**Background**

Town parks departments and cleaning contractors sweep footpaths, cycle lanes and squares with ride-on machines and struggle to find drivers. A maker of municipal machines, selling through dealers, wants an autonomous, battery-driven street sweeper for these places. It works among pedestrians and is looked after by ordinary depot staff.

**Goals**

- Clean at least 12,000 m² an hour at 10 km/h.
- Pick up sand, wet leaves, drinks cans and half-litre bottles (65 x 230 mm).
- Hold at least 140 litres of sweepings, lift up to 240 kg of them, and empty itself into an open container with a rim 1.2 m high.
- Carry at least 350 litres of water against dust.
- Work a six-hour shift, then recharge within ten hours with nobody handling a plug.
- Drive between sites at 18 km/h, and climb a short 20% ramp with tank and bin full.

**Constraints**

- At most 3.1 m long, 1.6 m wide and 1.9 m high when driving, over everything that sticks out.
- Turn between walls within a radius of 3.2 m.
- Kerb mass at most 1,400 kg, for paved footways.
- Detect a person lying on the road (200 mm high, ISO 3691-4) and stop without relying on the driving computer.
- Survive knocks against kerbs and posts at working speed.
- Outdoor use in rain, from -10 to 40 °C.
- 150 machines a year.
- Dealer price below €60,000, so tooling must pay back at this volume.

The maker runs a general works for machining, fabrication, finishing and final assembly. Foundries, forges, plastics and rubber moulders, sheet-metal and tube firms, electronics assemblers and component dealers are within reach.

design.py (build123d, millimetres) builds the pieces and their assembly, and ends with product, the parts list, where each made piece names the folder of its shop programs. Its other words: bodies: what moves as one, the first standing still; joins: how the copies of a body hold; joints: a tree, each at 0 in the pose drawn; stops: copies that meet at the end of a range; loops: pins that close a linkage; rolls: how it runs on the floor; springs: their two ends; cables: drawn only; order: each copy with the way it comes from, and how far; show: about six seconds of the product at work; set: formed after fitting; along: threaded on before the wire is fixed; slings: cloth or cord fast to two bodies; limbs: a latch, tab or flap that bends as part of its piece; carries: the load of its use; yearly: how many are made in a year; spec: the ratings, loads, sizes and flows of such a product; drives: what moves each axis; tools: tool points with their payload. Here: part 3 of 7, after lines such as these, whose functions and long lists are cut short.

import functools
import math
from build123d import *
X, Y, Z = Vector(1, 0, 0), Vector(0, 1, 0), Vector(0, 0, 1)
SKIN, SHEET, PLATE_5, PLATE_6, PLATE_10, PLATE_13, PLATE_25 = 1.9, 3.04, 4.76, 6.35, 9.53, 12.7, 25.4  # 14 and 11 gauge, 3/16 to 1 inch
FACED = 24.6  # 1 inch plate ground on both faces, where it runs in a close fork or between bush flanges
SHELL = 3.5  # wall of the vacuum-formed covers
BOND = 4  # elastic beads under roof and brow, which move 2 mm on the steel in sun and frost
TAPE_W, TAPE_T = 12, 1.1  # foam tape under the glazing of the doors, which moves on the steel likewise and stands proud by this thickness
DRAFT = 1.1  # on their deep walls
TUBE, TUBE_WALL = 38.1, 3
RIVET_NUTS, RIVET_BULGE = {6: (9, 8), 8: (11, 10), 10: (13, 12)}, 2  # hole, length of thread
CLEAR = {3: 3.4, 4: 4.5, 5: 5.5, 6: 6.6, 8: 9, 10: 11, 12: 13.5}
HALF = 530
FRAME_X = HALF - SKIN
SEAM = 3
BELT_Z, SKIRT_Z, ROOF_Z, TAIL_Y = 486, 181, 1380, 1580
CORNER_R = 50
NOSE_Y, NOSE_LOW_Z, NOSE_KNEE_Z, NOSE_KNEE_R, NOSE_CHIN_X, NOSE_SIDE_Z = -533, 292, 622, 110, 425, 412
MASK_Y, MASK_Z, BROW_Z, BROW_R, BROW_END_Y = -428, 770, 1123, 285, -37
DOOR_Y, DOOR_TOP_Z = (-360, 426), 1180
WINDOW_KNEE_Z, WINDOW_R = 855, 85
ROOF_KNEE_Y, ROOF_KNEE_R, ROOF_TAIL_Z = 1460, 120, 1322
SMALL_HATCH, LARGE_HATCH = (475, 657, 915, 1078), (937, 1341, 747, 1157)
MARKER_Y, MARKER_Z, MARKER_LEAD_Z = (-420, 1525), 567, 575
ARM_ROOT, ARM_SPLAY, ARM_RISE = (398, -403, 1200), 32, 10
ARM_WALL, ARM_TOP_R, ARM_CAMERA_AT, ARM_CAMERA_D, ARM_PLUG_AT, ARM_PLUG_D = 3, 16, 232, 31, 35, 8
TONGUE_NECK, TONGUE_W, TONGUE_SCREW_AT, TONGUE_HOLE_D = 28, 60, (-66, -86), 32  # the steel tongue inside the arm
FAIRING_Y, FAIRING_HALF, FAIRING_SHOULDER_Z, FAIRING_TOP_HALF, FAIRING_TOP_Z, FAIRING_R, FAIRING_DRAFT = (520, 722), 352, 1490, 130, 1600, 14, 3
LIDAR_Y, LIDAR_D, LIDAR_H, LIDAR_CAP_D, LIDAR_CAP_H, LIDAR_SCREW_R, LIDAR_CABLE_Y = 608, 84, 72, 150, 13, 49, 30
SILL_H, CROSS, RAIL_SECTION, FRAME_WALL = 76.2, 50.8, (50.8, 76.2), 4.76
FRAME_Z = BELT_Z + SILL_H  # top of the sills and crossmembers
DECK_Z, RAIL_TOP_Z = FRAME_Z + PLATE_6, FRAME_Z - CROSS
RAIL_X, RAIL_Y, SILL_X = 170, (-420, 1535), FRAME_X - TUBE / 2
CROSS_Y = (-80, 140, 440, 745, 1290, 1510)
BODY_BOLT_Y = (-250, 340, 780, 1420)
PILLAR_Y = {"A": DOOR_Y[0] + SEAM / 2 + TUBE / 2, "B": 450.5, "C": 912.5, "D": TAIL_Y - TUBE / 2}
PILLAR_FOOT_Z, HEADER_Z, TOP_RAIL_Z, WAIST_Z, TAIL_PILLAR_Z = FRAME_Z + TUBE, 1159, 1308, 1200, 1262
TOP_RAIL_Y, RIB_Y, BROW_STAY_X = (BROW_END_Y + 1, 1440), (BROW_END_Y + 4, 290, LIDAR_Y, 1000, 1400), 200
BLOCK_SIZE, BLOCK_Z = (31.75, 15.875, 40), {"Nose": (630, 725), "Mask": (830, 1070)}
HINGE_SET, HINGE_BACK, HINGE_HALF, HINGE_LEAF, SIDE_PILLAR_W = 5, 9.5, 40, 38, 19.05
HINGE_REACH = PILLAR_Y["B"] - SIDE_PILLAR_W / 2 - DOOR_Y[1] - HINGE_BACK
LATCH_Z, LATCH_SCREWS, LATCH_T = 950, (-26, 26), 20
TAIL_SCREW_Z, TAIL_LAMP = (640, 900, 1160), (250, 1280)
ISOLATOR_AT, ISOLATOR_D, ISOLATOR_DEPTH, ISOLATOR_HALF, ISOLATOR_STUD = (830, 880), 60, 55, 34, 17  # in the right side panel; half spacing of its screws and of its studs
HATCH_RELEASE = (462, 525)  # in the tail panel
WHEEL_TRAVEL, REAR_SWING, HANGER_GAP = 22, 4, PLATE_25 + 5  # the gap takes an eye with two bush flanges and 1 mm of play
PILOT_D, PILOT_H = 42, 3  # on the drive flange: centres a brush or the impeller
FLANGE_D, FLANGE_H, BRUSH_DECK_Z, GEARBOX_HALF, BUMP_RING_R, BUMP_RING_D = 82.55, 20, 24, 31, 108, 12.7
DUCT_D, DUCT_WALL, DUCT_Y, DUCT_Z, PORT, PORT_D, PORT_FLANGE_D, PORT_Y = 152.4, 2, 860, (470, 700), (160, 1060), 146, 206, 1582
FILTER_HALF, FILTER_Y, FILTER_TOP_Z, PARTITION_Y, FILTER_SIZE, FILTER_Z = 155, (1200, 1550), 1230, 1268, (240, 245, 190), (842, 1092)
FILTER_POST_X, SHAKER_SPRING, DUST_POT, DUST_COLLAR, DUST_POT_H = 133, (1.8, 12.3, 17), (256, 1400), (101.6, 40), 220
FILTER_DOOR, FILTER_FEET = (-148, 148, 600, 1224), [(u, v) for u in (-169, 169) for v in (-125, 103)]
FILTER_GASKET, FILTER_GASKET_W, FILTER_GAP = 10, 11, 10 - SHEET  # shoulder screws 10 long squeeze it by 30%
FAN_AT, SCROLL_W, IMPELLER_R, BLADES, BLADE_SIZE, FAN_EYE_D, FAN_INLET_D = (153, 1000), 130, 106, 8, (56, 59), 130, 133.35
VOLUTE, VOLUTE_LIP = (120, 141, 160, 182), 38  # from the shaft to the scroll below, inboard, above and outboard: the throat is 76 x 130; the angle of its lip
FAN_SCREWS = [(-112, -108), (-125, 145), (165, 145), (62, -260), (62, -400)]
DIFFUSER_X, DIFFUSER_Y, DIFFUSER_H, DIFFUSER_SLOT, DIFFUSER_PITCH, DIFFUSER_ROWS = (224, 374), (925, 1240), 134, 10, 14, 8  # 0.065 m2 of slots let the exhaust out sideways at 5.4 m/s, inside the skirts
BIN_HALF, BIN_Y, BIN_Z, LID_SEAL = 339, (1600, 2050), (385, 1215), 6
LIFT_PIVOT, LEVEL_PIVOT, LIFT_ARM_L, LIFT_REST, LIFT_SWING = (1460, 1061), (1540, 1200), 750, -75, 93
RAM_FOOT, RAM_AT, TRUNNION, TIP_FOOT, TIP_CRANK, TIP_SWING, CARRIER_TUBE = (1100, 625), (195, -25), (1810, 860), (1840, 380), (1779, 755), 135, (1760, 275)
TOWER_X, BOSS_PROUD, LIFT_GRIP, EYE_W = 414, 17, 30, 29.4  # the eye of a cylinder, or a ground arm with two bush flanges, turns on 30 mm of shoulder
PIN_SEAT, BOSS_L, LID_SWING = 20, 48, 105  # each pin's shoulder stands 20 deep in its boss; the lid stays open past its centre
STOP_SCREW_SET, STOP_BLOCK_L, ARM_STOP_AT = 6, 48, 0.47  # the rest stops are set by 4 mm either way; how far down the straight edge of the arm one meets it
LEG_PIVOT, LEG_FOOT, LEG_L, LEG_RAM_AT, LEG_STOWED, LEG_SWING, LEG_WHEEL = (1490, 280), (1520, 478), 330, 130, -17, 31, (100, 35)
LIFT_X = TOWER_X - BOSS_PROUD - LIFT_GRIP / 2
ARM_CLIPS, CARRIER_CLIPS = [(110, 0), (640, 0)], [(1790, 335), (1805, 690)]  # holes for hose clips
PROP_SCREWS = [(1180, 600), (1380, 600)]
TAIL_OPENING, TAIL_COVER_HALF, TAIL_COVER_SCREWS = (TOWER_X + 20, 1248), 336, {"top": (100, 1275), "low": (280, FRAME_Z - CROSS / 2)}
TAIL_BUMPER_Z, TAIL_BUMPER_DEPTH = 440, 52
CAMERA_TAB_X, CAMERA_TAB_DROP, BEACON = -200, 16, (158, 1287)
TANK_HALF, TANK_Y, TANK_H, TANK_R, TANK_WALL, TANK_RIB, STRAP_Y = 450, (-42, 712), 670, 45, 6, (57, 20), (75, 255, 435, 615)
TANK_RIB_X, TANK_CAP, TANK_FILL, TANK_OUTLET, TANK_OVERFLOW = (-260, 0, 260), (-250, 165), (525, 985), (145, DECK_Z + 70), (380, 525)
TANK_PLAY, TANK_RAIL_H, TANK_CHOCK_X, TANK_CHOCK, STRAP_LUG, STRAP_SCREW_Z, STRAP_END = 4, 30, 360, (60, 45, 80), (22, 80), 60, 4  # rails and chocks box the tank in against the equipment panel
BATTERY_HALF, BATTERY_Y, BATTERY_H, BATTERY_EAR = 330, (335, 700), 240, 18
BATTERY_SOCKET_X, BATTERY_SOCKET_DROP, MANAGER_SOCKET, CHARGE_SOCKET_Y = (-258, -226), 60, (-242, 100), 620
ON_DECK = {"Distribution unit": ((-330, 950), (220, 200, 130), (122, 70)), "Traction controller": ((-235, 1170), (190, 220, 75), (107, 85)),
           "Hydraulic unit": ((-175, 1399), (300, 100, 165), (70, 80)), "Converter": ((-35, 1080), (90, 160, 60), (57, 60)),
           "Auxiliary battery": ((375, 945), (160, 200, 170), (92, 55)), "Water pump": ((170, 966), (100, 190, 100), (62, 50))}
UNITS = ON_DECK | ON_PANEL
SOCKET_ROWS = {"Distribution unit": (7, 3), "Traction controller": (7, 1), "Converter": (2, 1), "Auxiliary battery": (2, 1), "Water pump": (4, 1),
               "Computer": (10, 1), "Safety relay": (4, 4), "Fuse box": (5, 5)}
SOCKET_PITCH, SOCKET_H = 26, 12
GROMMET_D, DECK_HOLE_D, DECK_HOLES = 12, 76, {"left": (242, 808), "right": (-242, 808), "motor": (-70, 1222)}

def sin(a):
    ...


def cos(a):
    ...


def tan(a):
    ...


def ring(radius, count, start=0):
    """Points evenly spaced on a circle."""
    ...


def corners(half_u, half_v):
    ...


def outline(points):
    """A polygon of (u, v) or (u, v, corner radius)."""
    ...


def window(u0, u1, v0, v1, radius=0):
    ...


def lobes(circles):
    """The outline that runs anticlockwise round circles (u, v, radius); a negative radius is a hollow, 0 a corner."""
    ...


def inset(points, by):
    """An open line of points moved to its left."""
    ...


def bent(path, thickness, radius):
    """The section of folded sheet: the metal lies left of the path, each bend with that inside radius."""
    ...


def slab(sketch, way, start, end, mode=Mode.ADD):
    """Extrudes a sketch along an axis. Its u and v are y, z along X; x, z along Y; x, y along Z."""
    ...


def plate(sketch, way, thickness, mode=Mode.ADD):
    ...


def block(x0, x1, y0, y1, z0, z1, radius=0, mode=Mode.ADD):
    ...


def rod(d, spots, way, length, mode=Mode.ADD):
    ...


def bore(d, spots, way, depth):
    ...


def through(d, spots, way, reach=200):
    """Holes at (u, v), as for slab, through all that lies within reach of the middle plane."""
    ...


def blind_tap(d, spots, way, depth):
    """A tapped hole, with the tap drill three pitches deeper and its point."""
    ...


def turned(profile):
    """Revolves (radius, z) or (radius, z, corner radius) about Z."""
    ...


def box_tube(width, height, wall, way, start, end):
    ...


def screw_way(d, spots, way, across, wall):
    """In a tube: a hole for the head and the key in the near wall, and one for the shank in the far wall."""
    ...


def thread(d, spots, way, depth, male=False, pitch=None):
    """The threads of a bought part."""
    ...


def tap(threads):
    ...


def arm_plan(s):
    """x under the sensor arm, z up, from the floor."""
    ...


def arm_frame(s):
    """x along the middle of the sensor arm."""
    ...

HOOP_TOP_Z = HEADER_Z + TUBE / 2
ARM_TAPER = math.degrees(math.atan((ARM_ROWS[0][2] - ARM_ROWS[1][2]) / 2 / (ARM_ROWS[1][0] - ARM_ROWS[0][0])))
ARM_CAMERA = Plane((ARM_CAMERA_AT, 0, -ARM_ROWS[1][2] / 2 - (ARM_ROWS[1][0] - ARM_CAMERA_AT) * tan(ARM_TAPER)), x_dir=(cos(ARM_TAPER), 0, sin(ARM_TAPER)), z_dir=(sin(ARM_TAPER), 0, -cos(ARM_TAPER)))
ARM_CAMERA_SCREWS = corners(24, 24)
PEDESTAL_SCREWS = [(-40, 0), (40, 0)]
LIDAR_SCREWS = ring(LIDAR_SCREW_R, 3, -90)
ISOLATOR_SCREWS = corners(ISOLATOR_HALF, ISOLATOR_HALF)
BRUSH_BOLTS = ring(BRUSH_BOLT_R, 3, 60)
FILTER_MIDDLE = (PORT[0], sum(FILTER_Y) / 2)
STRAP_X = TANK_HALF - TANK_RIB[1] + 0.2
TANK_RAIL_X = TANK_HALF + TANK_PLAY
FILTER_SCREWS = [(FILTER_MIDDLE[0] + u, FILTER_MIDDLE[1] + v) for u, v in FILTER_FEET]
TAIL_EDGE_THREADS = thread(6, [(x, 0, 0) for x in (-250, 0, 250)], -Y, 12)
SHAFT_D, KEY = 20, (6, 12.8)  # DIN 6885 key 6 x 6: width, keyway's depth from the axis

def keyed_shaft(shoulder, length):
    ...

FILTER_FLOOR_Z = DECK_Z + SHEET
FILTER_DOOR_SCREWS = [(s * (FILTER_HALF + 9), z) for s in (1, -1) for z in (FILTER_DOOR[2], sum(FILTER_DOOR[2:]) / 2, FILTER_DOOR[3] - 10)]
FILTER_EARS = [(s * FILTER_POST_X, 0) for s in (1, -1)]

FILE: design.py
FILTER_POSTS = [(u, z) for u, _ in FILTER_EARS for z in FILTER_Z]
CLAMP_Y = PARTITION_Y + FILTER_SIZE[2]
SPRING_TOP_Y = CLAMP_Y + PLATE_5 + SHAKER_SPRING[2]
SHAKER_SCREWS, SHAKER_Z, SHAKER_LEAD_Y = [(-45, 0), (45, 0)], sum(FILTER_Z) / 2, CLAMP_Y + PLATE_5 + 38


def make_filter_box():
    front, back = FILTER_Y
    with BuildPart() as piece:
        slab(bent([(-FILTER_HALF, back), (-FILTER_HALF, front), (FILTER_HALF, front)], SHEET, SHEET), Z, FILTER_FLOOR_Z, FILTER_TOP_Z)
        bore(FAN_EYE_D, [(FAN_AT[0] - PORT[0], front, FAN_AT[1])], Y, SHEET)
    return piece.part


def make_filter_box_side():
    with BuildPart() as piece:
        slab(window(FILTER_Y[0] + SHEET, FILTER_Y[1], FILTER_FLOOR_Z, FILTER_TOP_Z), X, FILTER_HALF - SHEET, FILTER_HALF)
    return piece.part


def make_filter_box_back():
    with BuildPart() as piece:
        slab(window(-FILTER_HALF - 19, FILTER_HALF + 19, DECK_Z, FILTER_TOP_Z + 14, 6), Y, 0, PLATE_6)
        slab(window(*FILTER_DOOR, 6), Y, 0, PLATE_6, Mode.SUBTRACT)
        through(6, FILTER_DOOR_SCREWS, Y)
    return piece.part


def make_filter_cover():
    with BuildPart() as piece:
        slab(window(-FILTER_HALF - 19, FILTER_HALF + 19, FILTER_DOOR[2] - 16, FILTER_DOOR[3] + 16, 6), Y, 0, SHEET)
        through(PORT_D, [(0, PORT[1])], Y)
        through(8.4, FILTER_DOOR_SCREWS, Y)
    return piece.part


def make_filter_gasket():
    half_u, half_v = FILTER_DOOR[1], (FILTER_DOOR[3] - FILTER_DOOR[2]) / 2
    with BuildPart() as piece:
        block(-half_u - FILTER_GASKET_W, half_u + FILTER_GASKET_W, -half_v - FILTER_GASKET_W, half_v + FILTER_GASKET_W, 0, FILTER_GASKET, 10)
        block(-half_u, half_u, -half_v, half_v, 0, FILTER_GASKET, 6, Mode.SUBTRACT)
    return piece.part


def make_filter_box_floor():
    half = (FILTER_Y[1] - FILTER_Y[0]) / 2
    with BuildPart() as piece:
        block(-FILTER_HALF - 25, FILTER_HALF + 25, -half - 5, half, 0, SHEET, 3)
        through(CLEAR[6], FILTER_FEET, Z)
        through(DUST_COLLAR[0] - 2 * DUCT_WALL - 1, [(DUST_POT[0] - FILTER_MIDDLE[0], DUST_POT[1] - FILTER_MIDDLE[1])], Z)
    return piece.part


def make_filter_box_top():
    half = (FILTER_Y[1] - FILTER_Y[0]) / 2
    with BuildPart() as piece:
        block(-FILTER_HALF - 5, FILTER_HALF + 5, -half - 5, half, 0, SHEET, 3)
        through(GROMMET_D, [(0, SHAKER_LEAD_Y - FILTER_MIDDLE[1])], Z)  # the shaker's lead
    return piece.part


def filter_windows():
    width, height, _ = FILTER_SIZE
    for z in FILTER_Z:
        slab(window(12 - width / 2, width / 2 - 12, z + 14 - height / 2, z + height / 2 - 14, 8), Y, -10, 10, Mode.SUBTRACT)


def make_filter_frame():
    with BuildPart() as piece:
        slab(window(SHEET - FILTER_HALF, FILTER_HALF - SHEET, FILTER_FLOOR_Z, FILTER_TOP_Z), Y, -PLATE_6, 0)
        filter_windows()
    return piece.part


def make_filter_post():
    return standoff(SPRING_TOP_Y - 25 - PARTITION_Y)


def make_shaker_frame():
    """Four springs press it on the filters and these on their gaskets with 450 N, so that the shaker moves the filters alone."""
    half = FILTER_SIZE[1] / 2
    with BuildPart() as piece:
        slab(window(-FILTER_POST_X - 12, FILTER_POST_X + 12, FILTER_Z[0] - half, FILTER_Z[1] + half, 8), Y, 0, PLATE_5)
        filter_windows()
        through(CLEAR[8], FILTER_POSTS, Y)
        through(6, [(u, SHAKER_Z + v) for u, v in SHAKER_SCREWS], Y)
    return piece.part


def make_shaker_spring():
    wire, outer, fitted = SHAKER_SPRING
    with BuildPart() as piece:
        rod(outer, [(0, 0, 0)], Z, fitted)
        through(outer - 2 * wire, [(0, 0)], Z)
    return piece.part


CHUTE_FOOT = Vector(DUST_POT[0] - DUST_COLLAR[0] / 2 - PORT[0], 0, FILTER_FLOOR_Z)
CHUTE_RUN = Vector(SHEET - FILTER_HALF, 0, FILTER_Z[0] - FILTER_SIZE[1] / 2 - 5) - CHUTE_FOOT


def make_dust_chute():
    with BuildPart() as piece:
        block(-CHUTE_RUN.length, 0, PARTITION_Y, FILTER_Y[1], 0, SKIN)
    return piece.part


def make_dust_collar():
    with BuildPart() as piece:
        rod(DUST_COLLAR[0], [(0, 0, 0)], Z, DUST_COLLAR[1])
        through(DUST_COLLAR[0] - 2 * DUCT_WALL, [(0, 0)], Z)
    return piece.part


def make_dust_pot():
    """Under the deck, where a hand reaches it from the tail."""
    neck, low = DUST_COLLAR[0] / 2, 25 - DUST_POT_H
    with BuildPart() as piece:
        turned([(0, low), (neck + 1, low, 10), (neck + 1, -4), (neck + 5, -4), (neck + 5, 25), (neck + 1, 25), (neck, 23), (neck, 0), (neck - 2, 0), (neck - 2, low + 3, 7), (0, low + 3)])
        block(-12, 12, neck + 3, neck + 14, 2, 20, 3)  # lever of the clamp ring
    return piece.part


def make_filter():
    width, height, depth = FILTER_SIZE
    with BuildPart() as piece:
        block(-width / 2, width / 2, -height / 2, height / 2, 0, depth, 4)
        block(-FILTER_POST_X - 12, FILTER_POST_X + 12, -20, 20, 5, 8, 4)
        with Locations((0, 0, depth)):
            with GridLocations(20, 0, 11, 1):
                Box(10, height - 30, 2 * depth - 20, mode=Mode.SUBTRACT)
        through(14, FILTER_EARS, Z)
    return piece.part


def make_shaker():
    with BuildPart() as piece:
        block(-55, 55, -20, 20, 0, 3.5, 4)
        block(-30, 30, -14, 14, 0, 20)
        rod(52, [(-34, 0, 38)], X, 68)
        through(CLEAR[6], SHAKER_SCREWS, Z)
    return piece.part


SCROLL_FOOT, FAN_Y, LIP_CORNER = FILTER_FLOOR_Z - FAN_AT[1], FILTER_Y[0] - SHEET, VOLUTE[0] * tan(VOLUTE_LIP / 2)
# The scroll's inside, from the outlet back to the lip: (u, v, radius of the bend)
SCROLL_LINE = [(VOLUTE[3], SCROLL_FOOT, 0), (VOLUTE[3], VOLUTE[2], VOLUTE[2]), (-VOLUTE[1], VOLUTE[2], VOLUTE[1]), (-VOLUTE[1], -VOLUTE[0], VOLUTE[0]), (LIP_CORNER, -VOLUTE[0], VOLUTE[0]),
               (LIP_CORNER + (LIP_CORNER + 4) * cos(VOLUTE_LIP), (LIP_CORNER + 4) * sin(VOLUTE_LIP) - VOLUTE[0], 0)]
SCROLL_BACK = inset(SCROLL_LINE, -SKIN)
TONGUE_AT = SCROLL_BACK[-1]


def make_fan_scroll():
    outside = [(*point, radius + SKIN * (radius > 0)) for point, (_, _, radius) in zip(SCROLL_BACK, SCROLL_LINE)]
    with BuildPart() as piece:
        slab(outline(outside + SCROLL_LINE[::-1]), Y, -SCROLL_W, 0)
    return piece.part


def make_fan_tongue():
    with BuildPart() as piece:
        slab(window(-SCROLL_W, 0, SCROLL_FOOT, TONGUE_AT[1] + SKIN), X, TONGUE_AT[0], TONGUE_AT[0] + SKIN)
    return piece.part


DIFFUSER_HALF = ((DIFFUSER_X[1] - DIFFUSER_X[0]) / 2, (DIFFUSER_Y[1] - DIFFUSER_Y[0]) / 2)


def diffuser_slots(way, width, columns):
    pitch = (width - 12) / columns
    with BuildSketch() as slots:
        with Locations((0, 4 - DIFFUSER_H / 2)):
            with GridLocations(pitch, DIFFUSER_PITCH, columns, DIFFUSER_ROWS):
                SlotOverall(round(pitch - 6), DIFFUSER_SLOT)
    plate(slots.sketch, way, 2 * DIFFUSER_HALF[0], Mode.SUBTRACT)


def make_diffuser_pan():
    """Under the fan's outlet: its closed floor keeps the jet off the road."""
    half, reach = DIFFUSER_HALF
    with BuildPart() as piece:
        plate(bent([(-half, 0), (-half, -DIFFUSER_H), (half, -DIFFUSER_H), (half, 0)], SKIN, SKIN), Y, 2 * reach)
        diffuser_slots(X, 2 * reach, 3)
        through(6, [(0, 20 - reach)], Z)  # drain
    return piece.part


def make_diffuser_end():
    half = DIFFUSER_HALF[0]
    with BuildPart() as piece:
        plate(outline([(-half, 0), (-half, -DIFFUSER_H, 2 * SKIN), (half, -DIFFUSER_H, 2 * SKIN), (half, 0)]), Y, SKIN)
        diffuser_slots(Y, 2 * half, 1)
    return piece.part


FAN_MOTOR_SCREWS = ring(50, 4, 45)
FAN_MOTOR_THREADS = thread(6, [(u, v, 0) for u, v in FAN_MOTOR_SCREWS], Z, 14)


def standoff(length):
    with BuildPart() as piece:
        rod(12.7, [(0, 0, 0)], Z, length)
        blind_tap(6, [(0, 0, length)], -Z, 14)
    return piece.part


def make_fan_standoff():
    return standoff(SCROLL_W)


def fan_wall():
    low, inner, top, outer = (reach + 6 for reach in VOLUTE)
    return outline([(50, SCROLL_FOOT, 3), (outer, SCROLL_FOOT, 3), (outer, top, 30), (-inner, top, 30), (-inner, -low, 45), (50, -low, 20)])


def make_fan_back():
    with BuildPart() as piece:
        slab(fan_wall(), Y, 0, SHEET)
        through(FAN_INLET_D + 0.3, [(0, 0)], Y)
    return piece.part


def make_fan_inlet():
    """Leads the air to 2 mm from the eye of the impeller."""
    with BuildPart() as piece:
        rod(FAN_INLET_D, [(0, 0, 0)], Z, SCROLL_W - FAN_HUB - BLADE_SIZE[1] - 2)
        through(FAN_INLET_D - 2 * DUCT_WALL, [(0, 0)], Z)
    return piece.part


def make_fan_plate():
    with BuildPart() as piece:
        slab(fan_wall(), Y, -SHEET, 0)
        through(CLEAR[6], FAN_SCREWS + FAN_MOTOR_SCREWS, Y)
        through(26, [(0, 0)], Y)
    return piece.part

def make_fan_motor():
    with BuildPart() as piece:
        turned([(0, 0), (66, 0), (66, 14), (58, 14), (58, 150), (66, 150), (66, 185, 8), (0, 185)])
        with PolarLocations(60, 16):
            with Locations((0, 0, 82)):
                Box(12, 3, 136)
        bore(SHAFT_D + 0.1, [(0, 0, 0)], Z, 30)
        tap(FAN_MOTOR_THREADS)
    return piece.part


FAN_HUB = FLANGE_H + 5  # from the motor's face to the impeller's disc


def make_fan_shaft():
    return keyed_shaft(FAN_HUB - 0.5, FAN_HUB + 29.4)


def make_impeller_disc():
    with BuildPart() as piece:
        rod(2 * IMPELLER_R, [(0, 0, 0)], -Z, SHEET)
        through(PILOT_D, [(0, 0)], Z)
        through(CLEAR[8], BRUSH_BOLTS, Z)
    return piece.part


def make_impeller_shroud():
    with BuildPart() as piece:
        rod(2 * IMPELLER_R, [(0, 0, 0)], -Z, SHEET)
        through(FAN_EYE_D, [(0, 0)], Z)
    return piece.part


def make_impeller_blade():
    length, height = BLADE_SIZE
    with BuildPart() as piece:
        plate(outline([(-length, 0), (-length + 10, -height), (-2, -height), (-2, 0)]), Y, SHEET)
    return piece.part


# ======== Bin and its lift; plates stand across x, with the vehicle's y and z
def lift_end(pivot, along=LIFT_ARM_L, beside=0):
    return (pivot[0] + along * cos(LIFT_REST) - beside * sin(LIFT_REST), pivot[1] + along * sin(LIFT_REST) + beside * cos(LIFT_REST))


BOSS_SPIGOT = 40


def make_tower():
    top = LEVEL_PIVOT[1] + 36
    with BuildPart() as piece:
        plate(outline([(1055, DECK_Z), (1530, DECK_Z), (1530, 760, 30), (1463, 825, 30), (1463, 905, 30), (TAIL_Y - 4, 1030, 40), (TAIL_Y - 4, top, 34), (1480, top, 34), (1055, 660, 40)]), X, PLATE_13)
        slab(outline([(1160, 650, 15), (1385, 650, 15), (1385, 960, 15)]), X, -20, 20, Mode.SUBTRACT)
        through(BOSS_SPIGOT + 0.3, [LIFT_PIVOT, LEVEL_PIVOT, RAM_FOOT], X)
        through(6, PROP_SCREWS, X)
    return piece.part


def make_tower_gusset():
    with BuildPart() as piece:
        plate(outline([(0, 0), (56, 0), (56, 40), (12, 430), (0, 430)]), Y, PLATE_10)
    return piece.part


RAM_LINE = Plane((0, *RAM_FOOT), x_dir=X, z_dir=X.cross(Vector(0, *LIFT_PIVOT) - Vector(0, *RAM_FOOT)))


def make_tower_rib():
    length = math.dist(RAM_FOOT, LIFT_PIVOT) + 20
    with BuildPart() as piece:
        plate(outline([(0, 0), (20, 0), (45, 40, 20), (45, length - 40, 20), (20, length), (0, length)]), Z, PLATE_10)
    return piece.part


def make_service_prop():
    middle = (PROP_SCREWS[0][0] + PROP_SCREWS[1][0]) / 2
    with BuildPart() as piece:
        slab(bent([(32, 22), (0, 22), (0, -22), (32, -22)], SHEET, SHEET), Y, -130, 130)
        through(CLEAR[6], [(y - middle, 0) for y, _ in PROP_SCREWS], X)
    return piece.part


def boss(proud, length, inside):
    """Its face on z = 0, its spigot through a plate below; inside is the bore from the face downward."""
    with BuildPart() as piece:
        turned([(inside[-1][0], -length), (BOSS_SPIGOT / 2 - 1, -length), (BOSS_SPIGOT / 2, 1 - length), (BOSS_SPIGOT / 2, -proud), (25.4, -proud), (25.4, -1), (24.4, 0), *inside])
    return piece.part


def pin_boss(proud):
    """A seat for the shoulder of a 25 mm pin, which takes the bending, and M20 behind it."""
    return boss(proud, max(BOSS_L, proud + PLATE_13), [(13, 0), (12.5, -0.5), (12.5, -PIN_SEAT), (10, -PIN_SEAT)])


TRUNNION_FACE = TOWER_X - LIFT_GRIP / 2


def make_pivot_boss():
    return pin_boss(BOSS_PROUD)


def make_crank_boss():
    return pin_boss(LIFT_X - LIFT_GRIP / 2 - BIN_HALF - PLATE_13)


def make_trunnion_boss():
    return pin_boss(TRUNNION_FACE - BIN_HALF - PLATE_13)


def make_trunnion_sleeve():
    return boss(PLATE_13, PLATE_25, [(14, 0)])


ARM_EDGE = [(*RAM_AT, 25), (LIFT_ARM_L, 0, 28)]  # the two eyes that its straight front edge joins


def make_lift_arm():
    with BuildPart() as piece:
        plate(lobes([(0, 0, 28), (RAM_AT[0] - 42, -43, -16), *ARM_EDGE, (RAM_AT[0], 0, 36)]), X, FACED)
        through(28, [(0, 0), (LIFT_ARM_L, 0)], X)
        through(25, [RAM_AT], X)
        through(CLEAR[6], ARM_CLIPS, X)
    return piece.part


def make_stop_block():
    with BuildPart() as piece:
        plate(window(-PLATE_25 / 2, PLATE_25 / 2, -PLATE_25 / 2, PLATE_25 / 2), X, STOP_BLOCK_L)
        through(12, [(TOWER_X - LIFT_X - STOP_BLOCK_L / 2, 0)], Z)
    return piece.part


def make_level_link():
    with BuildPart() as piece:
        plate(lobes([(0, 0, 27), (90, -58, -42), (LIFT_ARM_L - 90, -58, -42), (LIFT_ARM_L, 0, 27), (LIFT_ARM_L - 90, 58, -42), (90, 58, -42)]), X, FACED)
        through(28, [(0, 0), (LIFT_ARM_L, 0)], X)
        through(CLEAR[6], ARM_CLIPS, X)
    return piece.part


def make_carrier_plate():
    with BuildPart() as piece:
        plate(lobes([(*CARRIER_TUBE, 42), (*TIP_FOOT, 38), (*TRUNNION, 40), (*lift_end(LIFT_PIVOT), 38)]), X, PLATE_13)
        through(BOSS_SPIGOT + 0.3, [lift_end(LIFT_PIVOT), lift_end(LEVEL_PIVOT), TIP_FOOT, TRUNNION], X)
        through(CLEAR[6], CARRIER_CLIPS, X)
        through(40, [TIP_CRANK], X)  # lets the crank pin in
    return piece.part


def make_carrier_tube():
    with BuildPart() as piece:
        box_tube(CROSS, CROSS, FRAME_WALL, X, -TOWER_X, TOWER_X)
        bore(8, [(0, 0, -CROSS / 2)], Z, FRAME_WALL)  # drain
    return piece.part


CARRIER_CAMERA = Plane((CAMERA_TAB_X, CARRIER_TUBE[0] + CROSS / 4, CARRIER_TUBE[1] - CROSS / 2 - CAMERA_TAB_DROP), x_dir=X, z_dir=Y)


def make_camera_tab():
    with BuildPart() as piece:  # its camera looks back under the bin, at the road and the container
        slab(outline([(-18, CAMERA_TAB_DROP), (-18, -16, 12), (18, -16, 12), (18, CAMERA_TAB_DROP)]), Y, -PLATE_5, 0)
        through(12.5, [(0, 0)], Y)
    return piece.part


RAM_EYE_R = 22


def ram_eye(way, neck):
    slab(lobes([(0, 0, RAM_EYE_R), (way * neck, -way * 14, 0), (way * neck, way * 14, 0)]), Y, -EYE_W / 2, EYE_W / 2)
    through(25, [(0, 0)], Y)


def ram_barrel(d, end, rod_d):
    with BuildPart() as piece:
        ram_eye(1, 32)
        rod(d, [(32, 0, 0)], X, end - 32)
        block(42, 92, -12, 12, 0, d / 2 + 18, 3)  # load-holding valve
        bore(rod_d + 0.1, [(40, 0, 0)], X, end)
    return piece.part


RAM_L, TIP_L = math.dist(RAM_FOOT, lift_end(LIFT_PIVOT, *RAM_AT)), math.dist(TIP_FOOT, TIP_CRANK)
CLEVIS_THREAD = thread(20, [(0, 13, 0)], Y, 27)


def make_lift_cylinder():
    return ram_barrel(50, RAM_L - 76, 25)


def make_lift_rod():
    with BuildPart() as piece:
        slab(lobes([(0, 0, 22), (-70, 15, 0), (-70, -15, 0)]), Y, -27, 40)
        block(-58, 30, -13, 13, -30, 30, mode=Mode.SUBTRACT)
        rod(25, [(-70, 0, 0)], -X, RAM_L - 117)
        bore(25, [(0, 0, 0)], -Y, 30)
        tap(CLEVIS_THREAD)
    return piece.part


def make_tip_cylinder():
    return ram_barrel(50, TIP_L - 45, 18)


def make_tip_rod():
    with BuildPart() as piece:
        ram_eye(-1, 32)
        rod(18, [(-32, 0, 0)], -X, TIP_L - 82)
    return piece.part


def leg_point(along):
    return LEG_PIVOT[0] + along * cos(LEG_STOWED), LEG_PIVOT[1] + along * sin(LEG_STOWED)


LEG_RAM_L = math.dist(LEG_FOOT, leg_point(LEG_RAM_AT))
LEG_DOWN = math.degrees(math.asin((LEG_PIVOT[1] - LEG_WHEEL[0] / 2) / LEG_L)) + LEG_STOWED  # where its wheels meet the road


def make_leg_hanger():
    front, back = (CROSS_Y[-1] + k * CROSS / 2 for k in (-1, 1))
    with BuildPart() as piece:
        plate(lobes([(*LEG_PIVOT, 32), (LEG_PIVOT[0] + 24, LEG_PIVOT[1] + 70, -30), (LEG_FOOT[0] - 20, LEG_FOOT[1] - 42, -20), (*LEG_FOOT, 24),
                     (back, RAIL_TOP_Z, 0), (front, RAIL_TOP_Z, 0), (front, FRAME_Z, 0), (front - 75, FRAME_Z, 0), (LEG_PIVOT[0] - 16, LEG_PIVOT[1] + 60, 40)]), X, FACED)
        through(28, [LEG_PIVOT], X)
        through(25, [LEG_FOOT], X)
        through(18, [(FILTER_SCREWS[1][1], FRAME_Z)], X)  # clears the tip of a screw in the deck
    return piece.part


def make_leg_plate():
    """Two make the support leg, which stands 540 mm behind the rear axle while the bin is up."""
    with BuildPart() as piece:
        plate(lobes([(0, 0, 28), (LEG_RAM_AT, 0, 34), (LEG_L, 0, 20), (LEG_RAM_AT, 0, 34)]), X, PLATE_10)
        through(25, [(0, 0), (LEG_RAM_AT, 0)], X)
        through(16, [(LEG_L, 0)], X)
    return piece.part


def make_leg_web():
    with BuildPart() as piece:
        plate(window(-HANGER_GAP / 2, HANGER_GAP / 2, LEG_RAM_AT + 40, LEG_L - 15), Z, PLATE_10)
    return piece.part


def make_leg_wheel():
    (d, hub), inner = LEG_WHEEL, 8.05
    with BuildPart() as piece:
        turned([(inner, 0), (15, 0), (15, 1.5), (d / 2, 1.5, 4), (d / 2, hub - 1.5, 4), (15, hub - 1.5), (15, hub), (inner, hub)])
    return piece.part


def make_leg_cylinder():
    with BuildPart() as piece:
        slab(lobes([(0, 0, 22), (48, -16, 0), (48, 16, 0)]), Y, -24.8, 24.8)
        block(-30, 36, -13, 13, -30, 30, mode=Mode.SUBTRACT)
        through(25, [(0, 0)], Y)
        rod(42, [(48, 0, 0)], X, LEG_RAM_L - 118)
        block(70, 120, -12, 12, 0, 39, 3)  # load-holding valve
        bore(18.1, [(60, 0, 0)], X, LEG_RAM_L)
    return piece.part


def make_leg_rod():
    with BuildPart() as piece:
        ram_eye(-1, 32)
        rod(18, [(-32, 0, 0)], -X, LEG_RAM_L - 94)
    return piece.part


def make_bin_front():
    front, back = BIN_Y
    with BuildPart() as piece:
        slab(bent([(-BIN_HALF, back), (-BIN_HALF, front), (BIN_HALF, front), (BIN_HALF, back)], SHEET, SHEET), Z, *BIN_Z)
        bore(PORT_D, [(s * PORT[0], front, PORT[1]) for s in (1, -1)], Y, SHEET)
        bore(BOSS_SPIGOT + 0.3, [(BIN_HALF, *TIP_CRANK)], -X, SHEET)
    return piece.part


BIN_BACK_Y, BIN_FLOOR_Z = BIN_Y[1] - 4, BIN_Z[0] + 4


def make_bin_back():
    inside, front = BIN_HALF - SHEET, BIN_Y[0] + SHEET
    with BuildPart() as piece:
        slab(bent([(front, BIN_FLOOR_Z), (BIN_BACK_Y, BIN_FLOOR_Z), (BIN_BACK_Y, BIN_Z[1])], SHEET, SHEET), X, -inside, inside)
        slab(outline([(-inside, front, SHEET + 0.3), (inside, front, SHEET + 0.3), (inside, BIN_Y[1]), (-inside, BIN_Y[1])]), Z, *BIN_Z, Mode.INTERSECT)
        bore(CLEAR[6], [(one["from"][0], BIN_BACK_Y, TAIL_BUMPER_Z) for one in TAIL_EDGE_THREADS], -Y, SHEET)
    return piece.part


BAFFLE_DEPTH, BAFFLE_Z, SCREEN_SLOT, SCREEN_PITCH = 230, (PORT[1] - 150, BIN_Z[1] - 2), (100, 6), (108, 12)


def make_baffle():
    with BuildPart() as piece:
        slab(bent([(0, 0), (0, BAFFLE_DEPTH), (-2 * PORT[0] + 50, BAFFLE_DEPTH)], SKIN, SKIN), Z, *BAFFLE_Z)
    return piece.part


def make_leaf_screen():
    """With the baffle and the lid it shuts in the bin's outlet, and keeps leaves and paper off the filters."""
    width, back, low = BIN_HALF - SHEET, BAFFLE_DEPTH - 5, BAFFLE_Z[0] + 5
    with BuildPart() as piece:
        slab(bent([(0, low), (back, low), (back, BAFFLE_Z[1])], SKIN, SKIN), X, 0, width)
        slab(outline([(0, 0), (width, 0, SHEET + 0.3), (width, BAFFLE_DEPTH), (0, BAFFLE_DEPTH)]), Z, *BIN_Z, Mode.INTERSECT)
        for wall, length in ((Plane((width / 2, back / 2, low), x_dir=X, z_dir=Z), back), (Plane((width / 2, back, (low + BAFFLE_Z[1]) / 2), x_dir=X, z_dir=-Y), BAFFLE_Z[1] - low)):
            with BuildSketch(wall):
                with GridLocations(*SCREEN_PITCH, 3, int(length / SCREEN_PITCH[1]) - 1):
                    SlotOverall(*SCREEN_SLOT)
            extrude(amount=SKIN, mode=Mode.SUBTRACT)
    return piece.part


def make_bin_pad():
    with BuildPart() as piece:
        plate(lobes([(TRUNNION[0] + 70, TRUNNION[1] + 30, 40), (TRUNNION[0] - 70, TRUNNION[1] + 30, 40), (*TIP_CRANK, 45)]), X, PLATE_13)
        through(BOSS_SPIGOT + 0.3, [TRUNNION, TIP_CRANK], X)
    return piece.part


LID_Z = BIN_Z[1] + LID_SEAL - 1.5
LID_HINGE = Vector(0, BIN_Y[0] - 6, LID_Z + SKIN + 1)


def make_bin_lid():
    half, top = BIN_HALF + 9, LID_Z + SKIN
    with BuildPart() as piece:
        slab(bent([(half, top - 25), (half, top), (-half, top), (-half, top - 25)], SKIN, SKIN), Y, BIN_Y[0], BIN_Y[1] + 6)
    return piece.part


def make_lid_seal():
    with BuildPart() as piece:
        block(-BIN_HALF - 4, BIN_HALF + 4, BIN_Y[0], BIN_Y[1] + 4, -LID_SEAL, 0, 4)
        block(14 - BIN_HALF, BIN_HALF - 14, BIN_Y[0] + 16, BIN_Y[1] - 18, -LID_SEAL, 0, 6, Mode.SUBTRACT)
    return piece.part


def make_lid_hinge():
    with BuildPart() as piece:
        rod(8, [(-250, 0, 0), (150.2, 0, 0)], X, 99.8)
        rod(4, [(-250, 0, 0)], X, 500)
        for x in (-250, 150.2):
            slab(outline([(0, 0), (0, -10), (4, -14), (4, -45), (6, -45), (6, -12), (2, -8), (2, 0)]), X, x, x + 99.8)
    return piece.part


def make_lid_hinge_leaf():
    with BuildPart() as piece:
        rod(8, [(-150, 0, 0)], X, 300)
        block(-150, 150, 0, 40, -1, 1)
        through(4.1, [(0, 0)], X)
    return piece.part


# ======== Body frame and tail
def frame_tube(way, start, end):
    box_tube(TUBE, TUBE, TUBE_WALL, way, start, end)


BLOCK_X = HALF - SHELL - 0.3 - BLOCK_SIZE[0] / 2


def make_bottom_rail():
    with BuildPart() as piece:
        frame_tube(Y, DOOR_Y[0] + SEAM / 2, TAIL_Y)
        screw_way(8, [(0, y, 0) for y in BODY_BOLT_Y], -Z, TUBE, TUBE_WALL)
        through(GROMMET_D, [(MARKER_Y[1], MARKER_LEAD_Z - FRAME_Z - TUBE / 2)], X)
    return piece.part


def make_front_pillar():
    with BuildPart() as piece:
        frame_tube(Z, PILLAR_FOOT_Z, HEADER_Z + TUBE / 2)
        screw_way(6, [(0, 0, z) for row in BLOCK_Z.values() for z in row], -Y, TUBE, TUBE_WALL)
        bore(RIVET_NUTS[6][0], [(0, TUBE / 2, LATCH_Z + z) for z in LATCH_SCREWS], -Y, TUBE_WALL)
    return piece.part


def make_side_pillar():
    with BuildPart() as piece:
        box_tube(TUBE, SIDE_PILLAR_W, TUBE_WALL, Z, PILLAR_FOOT_Z, TOP_RAIL_Z - TUBE / 2)
        bore(8, [(0, SIDE_PILLAR_W / 2, PILLAR_FOOT_Z + 30)], -Y, TUBE_WALL)  # vent
    return piece.part


def make_tail_pillar():
    with BuildPart() as piece:
        frame_tube(Z, PILLAR_FOOT_Z, TAIL_PILLAR_Z)
        bore(RIVET_NUTS[6][0], [(0, TUBE / 2, z) for z in TAIL_SCREW_Z], -Y, TUBE_WALL)
    return piece.part


def tie_tube(way, start, end):
    with BuildPart() as piece:
        frame_tube(way, start, end)
        bore(8, [way * (start + end) / 2], Y if way == Z else -Z, TUBE)  # vent
    return piece.part


def make_door_header():
    return tie_tube(Y, PILLAR_Y["A"] + TUBE / 2, PILLAR_Y["B"] - SIDE_PILLAR_W / 2)


def make_waist_rail():
    return tie_tube(Y, PILLAR_Y["C"] + SIDE_PILLAR_W / 2, PILLAR_Y["D"] - TUBE / 2)


def make_top_rail():
    return tie_tube(Y, *TOP_RAIL_Y)


def make_brow_post():
    return tie_tube(Z, HEADER_Z + TUBE / 2, TOP_RAIL_Z - TUBE / 2)


def make_front_hoop():
    with BuildPart() as piece:
        add(tie_tube(X, TUBE - FRAME_X, FRAME_X - TUBE))
        bore(RIVET_NUTS[6][0], [spot - Y * PILLAR_Y["A"] for s in (1, -1) for spot in tongue_screws(s, TUBE / 2)], -Z, TUBE_WALL)
    return piece.part


RIB_TOP_Z = ROOF_Z - SHELL - BOND
RIB_LOW_Z, RIB_PAD = RIB_TOP_Z - 38, 55


def make_roof_rib():
    edge, foot = HALF - SHELL - 6, TOP_RAIL_Z + TUBE / 2
    side = [(edge - 60, RIB_LOW_Z, 10), (edge - 40, foot), (edge, foot), (edge, RIB_TOP_Z, CORNER_R - SHELL - BOND), (RIB_PAD, RIB_TOP_Z), (RIB_PAD, RIB_TOP_Z + BOND)]
    with BuildPart() as piece:
        plate(outline(side + [(-u, *rest) for u, *rest in side[::-1]]), Y, PLATE_13)
        through(8, PEDESTAL_SCREWS, Z, 2 * ROOF_Z)
    return piece.part


def make_roof_bead():
    with BuildPart() as piece:
        block(RIB_PAD, HALF - CORNER_R - 6, -6, 6, 0, BOND)
    return piece.part


def under_brow(wall):
    """The brow's section, moved inward."""
    top, back = ROOF_Z - wall, RIB_Y[0] - PLATE_13 / 2
    front = MASK_Y + wall + (top - BROW_Z) * tan(DRAFT)
    return outline([(front - 400 * tan(DRAFT), top - 400), (back, top - 400), (back, top), (front, top, BROW_R - wall)])


def make_brow_stay():
    with BuildPart() as piece:
        plate(under_brow(SHELL + BOND), X, PLATE_6)
        slab(outline([(NOSE_Y, 900), (0, 900), (0, RIB_LOW_Z), (-240, RIB_LOW_Z, 150), (PILLAR_Y["A"] + 14, HOOP_TOP_Z), (NOSE_Y, HOOP_TOP_Z)]), X, -10, 10, Mode.SUBTRACT)
    return piece.part


def make_brow_bead():
    with BuildPart() as piece:
        plate(under_brow(SHELL), X, 6)
        plate(under_brow(SHELL + BOND), X, 8, Mode.SUBTRACT)
        block(-4, 4, NOSE_Y, 0, HOOP_TOP_Z, ROOF_Z, mode=Mode.INTERSECT)
    return piece.part


def tongue_frame(s):
    """On the arm's floor at the camera, z inward."""
    return Plane(arm_frame(s).location * ARM_CAMERA.location * Rot(180, 0, 0) * Pos(0, 0, ARM_WALL))


def tongue_screws(s, z):
    return [arm_plan(s).from_local_coords((along, 0, z)) for along in TONGUE_SCREW_AT]


def make_arm_tongue():
    floor, slope, neck, half = tongue_frame(1), ARM_RISE + ARM_TAPER, TONGUE_NECK / 2, TONGUE_W / 2
    knee, tail = (HOOP_TOP_Z - floor.origin.Z) / sin(slope), floor.to_local_coords(arm_plan(1).from_local_coords((TONGUE_SCREW_AT[1] - 12, 0, HOOP_TOP_Z)))
    side = [(-400, neck), (-75, neck, 20), (-40, half, 20), (half + 2, half, 4)]
    with BuildPart() as piece:
        slab(bent([(tail.X, tail.Z), (knee, 0), (half + 2, 0)], PLATE_10, PLATE_10), Y, -half, half)
        slab(outline([(u, -v, *rest) for u, v, *rest in side] + side[::-1]), Z, -10, 100, Mode.INTERSECT)
        through(ARM_CAMERA_D, [(0, 0)], Z)
        through(3, ARM_CAMERA_SCREWS, Z)
        bore(CLEAR[6], [floor.to_local_coords(spot) for spot in tongue_screws(1, HOOP_TOP_Z - 1)], Vector(sin(slope), 0, cos(slope)), PLATE_10 + 2)
    return piece.part


def make_shell_block():
    width, depth, height = BLOCK_SIZE
    with BuildPart() as piece:
        block(-width / 2, width / 2, -depth, 0, -height / 2, height / 2)
        through(6, [(SILL_X - BLOCK_X, 0)], Y)
    return piece.part


PEDESTAL_H = FAIRING_TOP_Z - SHELL - ROOF_Z - PLATE_5 - PLATE_6


def make_pedestal_foot():
    with BuildPart() as piece:
        block(-55, 55, -30, 30, 0, PLATE_5, 8)
        through(CLEAR[8], PEDESTAL_SCREWS, Z)
    return piece.part


def make_pedestal_post():
    return tie_tube(Z, 0, PEDESTAL_H)


def make_pedestal_top():
    with BuildPart() as piece:
        rod(2 * LIDAR_SCREW_R + 18, [(0, 0, 0)], Z, PLATE_6)
        through(5, LIDAR_SCREWS, Z)
        through(14, [(0, LIDAR_CABLE_Y)], Z)
    return piece.part


DOOR_FRAME = (PILLAR_Y["A"] + TUBE / 2 + 4, DOOR_Y[1] + HINGE_BACK - HINGE_LEAF, PILLAR_FOOT_Z + 4, HEADER_Z - TUBE / 2 - 3)


def behind_glazing():
    """The door frame's opening behind the window."""
    front, _, _, high = DOOR_FRAME
    return outline([(front + 30, MASK_Z + 45, 10), (BROW_END_Y - 35, WINDOW_KNEE_Z + 30, 30), (BROW_END_Y - 35, high - 50, 10), (front + 30, high - 50, 10)])


def make_glazing_tape():
    """Runs round that opening under the window, and along the frame's top edge under the cap."""
    hole, top = behind_glazing(), DOOR_FRAME[3] - 1
    box = hole.bounding_box()
    with BuildSketch() as band:
        add(hole)
        offset(amount=TAPE_W)
        add(window(box.min.X - TAPE_W, box.max.X + TAPE_W, box.max.Y - TAPE_W, top))
        add(hole, mode=Mode.SUBTRACT)
    with BuildPart() as piece:
        plate(band.sketch, X, TAPE_T)
    return piece.part


def make_door_frame():
    front, back, low, high = DOOR_FRAME
    with BuildPart() as piece:
        plate(window(front, back, low, high, 10), X, PLATE_6)
        slab(behind_glazing(), X, -10, 10, Mode.SUBTRACT)
        slab(outline([(front + 30, low + 30, 10), (back - 30, low + 30, 10), (back - 30, high - 30, 10), (BROW_END_Y + 25, high - 30, 10), (BROW_END_Y + 25, WINDOW_KNEE_Z - 20, 60), (front + 30, MASK_Z - 20, 10)]), X, -10, 10, Mode.SUBTRACT)
    return piece.part


def make_hinge():
    with BuildPart() as piece:
        rod(5, [(0, 0, -HINGE_HALF)], Z, 2 * HINGE_HALF)
        block(-HINGE_REACH, 2.5 - HINGE_REACH, -26, -7, -HINGE_HALF, HINGE_HALF)
        for low in (-HINGE_HALF, HINGE_HALF / 2 + 0.1):
            slab(lobes([(0, 0, 4.5), (-HINGE_REACH, -7, 0), (2.5 - HINGE_REACH, -16, 0)]), Z, low, low + HINGE_HALF / 2 - 0.1)
    return piece.part


def make_hinge_leaf():
    with BuildPart() as piece:
        with BuildSketch() as section:
            Circle(15)
            Circle(12, mode=Mode.SUBTRACT)
            add(window(-1.5, 20, -20, HINGE_SET), mode=Mode.INTERSECT)
            add(window(-1.5, 1.5, -13, 0))
            add(window(13, HINGE_LEAF, HINGE_SET - 3, HINGE_SET))
            Circle(4.5)
            Circle(2.53, mode=Mode.SUBTRACT)
        plate(section.sketch, Z, HINGE_HALF)
    return piece.part


def make_door_hinge():
    return make_hinge()


def make_door_hinge_leaf():
    return make_hinge_leaf()


def make_touch_latch():
    with BuildPart() as piece:
        block(-22, 30, -14, 0, -16, 16, 2)
    return piece.part


LATCH_FACE, STRIKER_TIP = TUBE / 2 - PLATE_6, -5  # from the pillar's middle to the door frame, and to where the striker turns the latch's cam


def make_door_latch():
    with BuildPart() as piece:
        block(-TUBE / 2, LATCH_FACE - 4, 0, LATCH_T, -38, 38, 2)
        block(STRIKER_TIP, LATCH_FACE, 4, LATCH_T, -5, 5, mode=Mode.SUBTRACT)
        through(CLEAR[6], [(0, z) for z in LATCH_SCREWS], Y)
    return piece.part


def make_striker():
    with BuildPart() as piece:
        block(LATCH_FACE - 3, LATCH_FACE, 6, 32, -14, 14)
        block(STRIKER_TIP, LATCH_FACE, 6, 32, -3, 3, 2)
        block(STRIKER_TIP + 6, LATCH_FACE - 3, 12, 26, -3, 3, 2, Mode.SUBTRACT)
    return piece.part


TAIL_SCREWS = [(s * SILL_X, z) for s in (1, -1) for z in TAIL_SCREW_Z]


def tail_cover_screws(row):
    return [(s * TAIL_COVER_SCREWS[row][0], TAIL_COVER_SCREWS[row][1]) for s in (1, -1)]


def make_tail_standoff():
    return standoff(TAIL_Y + SKIN - CROSS_Y[-1] - CROSS / 2)


def make_tail_cover():
    """With the bin up, four screws free it and lay filters and hydraulic unit open."""
    (x, top), low, edge = TAIL_COVER_SCREWS["top"], TAIL_COVER_SCREWS["low"][1] - 15, TAIL_OPENING[1] + 10
    side = [(TAIL_COVER_HALF, low, 10), (TAIL_COVER_HALF, edge, 10), (x + 20, edge, 5), (x + 20, top + 15, 10), (x - 20, top + 15, 10), (x - 20, edge, 5)]
    with BuildPart() as piece:
        slab(outline(side + [(-u, *rest) for u, *rest in side[::-1]]), Y, 0, SKIN)
        through(PORT_FLANGE_D + 6, [(s * PORT[0], PORT[1]) for s in (1, -1)], Y)
        through(CLEAR[6], tail_cover_screws("top") + tail_cover_screws("low"), Y)
    return piece.part


def make_tail_panel():
    side = [(*TAIL_OPENING, 12), (TAIL_OPENING[0], BELT_Z, 5), (HALF, BELT_Z), (HALF, ROOF_TAIL_Z - 1, CORNER_R + 6)]
    with BuildPart() as piece:
        slab(outline(side + [(-u, *rest) for u, *rest in side[::-1]]), Y, 0, SKIN)
        through(RIVET_NUTS[6][0], tail_cover_screws("top"), Y)
        through(CLEAR[6], TAIL_SCREWS, Y)
        through(12.5, [(s * TAIL_LAMP[0], TAIL_LAMP[1]) for s in (1, 0, -1)] + [BEACON] + [(s * HATCH_RELEASE[0], HATCH_RELEASE[1]) for s in (1, -1)], Y)
    return piece.part


CHEEK_ROOT_X, CHEEK_LEAN, CHEEK_L = 497, 13, 168


def make_tail_cheek():
    middle, half = TAIL_SCREW_Z[1], 340
    with BuildPart() as piece:
        slab(bent([(FRAME_X, SHEET), (CHEEK_ROOT_X, SHEET), (CHEEK_ROOT_X - CHEEK_L * sin(CHEEK_LEAN), SHEET + CHEEK_L * cos(CHEEK_LEAN))], SHEET, SHEET), Z, -half, half)
        fillet(piece.edges().filter_by(GeomType.LINE).filter_by(lambda edge: edge.length < SHEET + 0.1).group_by(Axis.Y)[-1], 40)
        bore(CLEAR[6], [(SILL_X, 0, z - middle) for z in TAIL_SCREW_Z], Y, SHEET)
    return piece.part


BUTTON_THREAD, RING_THREAD, BUTTON_DEPTH = thread(22, [(0, 0, 0)], -Z, 14, male=True), thread(22, [(0, 0, 0)], Z, 7), 32


def make_button_nut():
    with BuildPart() as piece:
        slab(outline(ring(15, 8)), Z, 0, 7)
        tap(RING_THREAD)
    return piece.part


def make_stop_button():
    with BuildPart() as piece:
        turned([(0, -BUTTON_DEPTH), (11, -BUTTON_DEPTH), (11, 0), (15, 0), (15, 5), (9, 5), (9, 10), (19, 10), (19, 19, 7), (0, 19)])
    return piece.part


def make_hatch_release():
    with BuildPart() as piece:  # its key frees the knob, which pulls the latch of the large hatch open without power
        turned([(0, -16), (6, -16), (6, 0), (11, 0), (11, 6), (8, 6), (8, 14), (14, 14, 2), (14, 24, 4), (0, 24)])
    return piece.part


ISOLATOR, ISOLATOR_FLANGE = Plane((-HALF, *ISOLATOR_AT), x_dir=Y, z_dir=-X), 5


def make_isolator():
    half = ISOLATOR_HALF + 10
    with BuildPart() as piece:
        block(-half, half, -half, half, 0, ISOLATOR_FLANGE, 8)
        rod(ISOLATOR_D, [(0, 0, 0)], -Z, ISOLATOR_DEPTH - 15)
        rod(20, [(s * ISOLATOR_STUD, 0, 0) for s in (1, -1)], -Z, ISOLATOR_DEPTH)  # its two studs, in their boots
        rod(50, [(0, 0, 0)], Z, 12)
        block(-28, 28, -7, 7, 12, 28, 5)
        through(CLEAR[6], ISOLATOR_SCREWS, Z)
    return piece.part


def make_tail_lamp():
    with BuildPart() as piece:
        block(-55, 55, -16, 16, 0, 9, 12)
        rod(12, [(0, 0, 0)], -Z, 16)
    return piece.part


def make_beacon():
    with BuildPart() as piece:
        turned([(0, -16), (6, -16), (6, 0), (25, 0), (25, 30, 18), (0, 30)])
    return piece.part


# ======== Water and electrics
@functools.cache
def tank_body(wall):
    width, depth = TANK_RIB
    line = inset([(width / 2 + 2 * depth, depth), (width / 2, -depth), (-width / 2, -depth), (-width / 2 - 2 * depth, depth)], wall)
    groove = outline([line[3], (*line[2], 8 + wall), (*line[1], 8 + wall), line[0]])
    with BuildPart() as body:
        block(wall - TANK_HALF, TANK_HALF - wall, TANK_Y[0] + wall, TANK_Y[1] - wall, wall, TANK_H - wall)
        fillet(body.edges(), TANK_R - wall)
        for y in STRAP_Y:  # grooves all round stiffen it and take the straps
            for end in (0, TANK_H):
                with BuildLine() as path:
                    FilletPolyline((TANK_HALF, y, TANK_H / 2), (TANK_HALF, y, end), (-TANK_HALF, y, end), (-TANK_HALF, y, TANK_H / 2), radius=TANK_R)
                sweep(Pos(TANK_HALF, y, TANK_H / 2) * Rot(0, 0, -90) * groove, path.line, mode=Mode.SUBTRACT)
        for x in TANK_RIB_X:  # and down both ends
            slab(Pos(x, TANK_Y[1]) * groove, Z, 0, TANK_H, Mode.SUBTRACT)
            slab(Pos(x, TANK_Y[0]) * Rot(0, 0, 180) * groove, Z, 0, TANK_H, Mode.SUBTRACT)
    return body.part


def make_water_tank():
    with BuildPart() as piece:
        add(tank_body(0))
        add(tank_body(TANK_WALL), mode=Mode.SUBTRACT)
        bore(50, [(*TANK_CAP, TANK_H)], -Z, 10)
        bore(25, [(*TANK_OVERFLOW, TANK_H)], -Z, 10)
        bore(25, [(TANK_HALF, TANK_FILL[0], TANK_FILL[1] - DECK_Z)], -X, 10)
        bore(25, [(TANK_OUTLET[0], TANK_Y[1], TANK_OUTLET[1] - DECK_Z)], -Y, 10)
    return piece.part


def make_tank_rail():
    """Chocks the tank's side, and takes the pull of both straps to three crossmembers."""
    (half, high), front, back = STRAP_LUG, STRAP_Y[0] - 60, CROSS_Y[3]
    lugs = [point for y in STRAP_Y[::-3] for point in ((y + half + 16, TANK_RAIL_H, 10), (y + half, high, 10), (y - half, high, 10), (y - half - 16, TANK_RAIL_H, 10))]
    with BuildPart() as piece:
        plate(outline([(front, 0), (back, 0), (back, TANK_RAIL_H, 8), *lugs, (front, TANK_RAIL_H, 8)]), X, PLATE_10)
        through(10, [(y, STRAP_SCREW_Z) for y in STRAP_Y[::3]], X)
    return piece.part


def make_tank_chock():
    width, depth, height = TANK_CHOCK
    with BuildPart() as piece:
        slab(bent([(-width / 2, depth), (-width / 2, 0), (width / 2, 0), (width / 2, depth)], SHEET, SHEET), Z, 0, height)
    return piece.part


def make_tank_strap():
    """Webbing that its ratchet draws tight, whatever size the tank has come out. Its end plates lie in line with it, so that their screws are in plain shear."""
    radius, face, low, high = TANK_R - TANK_RIB[1], TANK_RAIL_X + PLATE_10, STRAP_SCREW_Z - 18, STRAP_LUG[1] + 20
    corner, ratchet_z = (STRAP_X - radius, TANK_H - TANK_R), sum(SMALL_HATCH[2:]) / 2 - DECK_Z

    def band(out, foot):
        return lobes([(face + out, foot, 0), (face + out, high, 0), (*corner, radius + out), (-corner[0], corner[1], radius + out), (-face - out, high, 0), (-face - out, foot, 0)])

    with BuildPart() as piece:
        plate(band(SKIN, low), Y, 50)
        block(-face - STRAP_END, face + STRAP_END, -25, 25, low, high)
        plate(window(-face - 12, -STRAP_X, ratchet_z - 75, ratchet_z + 75, 6), Y, 50)  # the ratchet, behind the right door or small hatch
        plate(band(0, 0), Y, 52, Mode.SUBTRACT)
        through(CLEAR[10], [(0, STRAP_SCREW_Z)], X, HALF)
    return piece.part


def make_tank_cap():
    with BuildPart() as piece:
        turned([(0, -8), (25, -8), (25, 0), (38, 0), (38, 22, 4), (0, 22)])
    return piece.part


def tank_fitting(nipple_d):
    with BuildPart() as piece:
        turned([(5, -8), (12.5, -8), (12.5, 0), (20, 0), (20, 6), (nipple_d / 2, 6), (nipple_d / 2, 28), (5, 28)])
    return piece.part


def make_tank_filler():
    return tank_fitting(18)


def make_tank_outlet():
    return tank_fitting(13)


def make_tank_overflow():
    with BuildPart() as piece:
        turned([(0, -8), (12.5, -8), (12.5, 0), (20, 0), (20, 4), (14, 4), (14, 36, 4), (0, 36)])
        rod(20, [(0, 0, 22)], Y, 45)
        bore(18, [(0, 0, -8)], Z, 39)
        bore(16, [(0, 0, 22)], Y, 45)
    return piece.part


RECEIVER_SCREWS = corners(190, 120)
BATTERY_THREADS = thread(6, [(u, v, -BATTERY_H) for u, v in RECEIVER_SCREWS], Z, 12)

def make_battery():
    half = (BATTERY_Y[1] - BATTERY_Y[0]) / 2
    with BuildPart() as piece:
        block(-BATTERY_HALF, BATTERY_HALF, -half, half, -BATTERY_H, 0, 12)
        for s in (1, -1):
            block(s * RAIL_X - 25, s * RAIL_X + 25, -half - BATTERY_EAR - 14, half + BATTERY_EAR + 14, -8, 0, 6)
        rod(30, [(x, half, -BATTERY_SOCKET_DROP) for x in BATTERY_SOCKET_X], Y, 14)
        rod(18, [(MANAGER_SOCKET[0], half, -MANAGER_SOCKET[1])], Y, 14)
        rod(30, [(BATTERY_HALF, CHARGE_SOCKET_Y - sum(BATTERY_Y) / 2, -BATTERY_SOCKET_DROP)], X, 14)
        through(CLEAR[10], corners(RAIL_X, half + BATTERY_EAR), Z, 10)
        tap(BATTERY_THREADS)
    return piece.part


def footed(spacing):
    """The base plate of a bought unit, with its four screw holes."""
    block(-spacing[0] - 9, spacing[0] + 9, -spacing[1] - 9, spacing[1] + 9, 0, 3, 6)
    through(CLEAR[6], corners(*spacing), Z)


def sockets(name):
    """Where a unit's keyed sockets stand on its lid, row by row."""
    (_, length, height), (columns, rows) = UNITS[name][1], SOCKET_ROWS[name]
    return [((k - (columns - 1) / 2) * SOCKET_PITCH, 18 - length / 2 + row * SOCKET_PITCH, height) for row in range(rows) for k in range(columns)]


def cased_unit(name, fins=0):
    """A sealed case on its base plate, with sockets and fins on its lid."""
    _, (width, length, height), spacing = UNITS[name]
    with BuildPart() as piece:
        footed(spacing)
        block(-width / 2, width / 2, -length / 2, length / 2, 0, height, 8)
        if fins:
            with Locations((0, 40, height)):
                with GridLocations((width - 30) / (fins - 1), 0, fins, 1):
                    Box(7, length, 24, mode=Mode.SUBTRACT)
        rod(18, sockets(name), Z, SOCKET_H)
    return piece.part


def make_charge_receiver():
    with BuildPart() as piece:
        footed(RECEIVER_SCREWS[2])
        block(-178, 178, -140, 140, 0, 28, 30)
    return piece.part


def make_distribution_unit():
    return cased_unit("Distribution unit")


def make_traction_controller():
    return cased_unit("Traction controller", 11)


def make_converter():
    return cased_unit("Converter", 5)


def make_auxiliary_battery():
    return cased_unit("Auxiliary battery")


def make_computer():
    return cased_unit("Computer", 17)


def make_safety_relay():
    return cased_unit("Safety relay")


def make_fuse_box():
    return cased_unit("Fuse box")


def make_hydraulic_unit():
    _, (length, width, height), spacing = ON_DECK["Hydraulic unit"]
    with BuildPart() as piece:
        footed(spacing)
        block(-30, 30, -width / 2, width / 2, 0, height, 4)
        rod(110, [(-30, 0, 90)], -X, length / 2 - 30)
        rod(140, [(30, 0, 90)], X, length / 2 - 30)
        rod(30, [(0, v, height) for v in (-33, 0, 33)], Z, 45)
    return piece.part


def make_service_coupling():
    with BuildPart() as piece:  # a hand pump on it raises the bin from outside when the unit has failed
        turned([(2, -16), (6, -16), (6, 0), (11, 0), (11, 8), (9, 8), (9, 32, 1), (2, 32)])
    return piece.part


def make_water_pump():
    (middle, _), (width, length, height), spacing = ON_DECK["Water pump"]
    with BuildPart() as piece:
        footed(spacing)
        block(-25, 25, -50, 50, 0, 30)
        rod(72, [(0, -30, 56)], Y, length / 2 + 30)
        block(-width / 2, width / 2, -length / 2, -30, 14, height, 8)
        rod(16, [(TANK_OUTLET[0] - middle, -length / 2, TANK_OUTLET[1] - DECK_Z)], -Y, 14)
        rod(12, sockets("Water pump"), Z, SOCKET_H)
    return piece.part
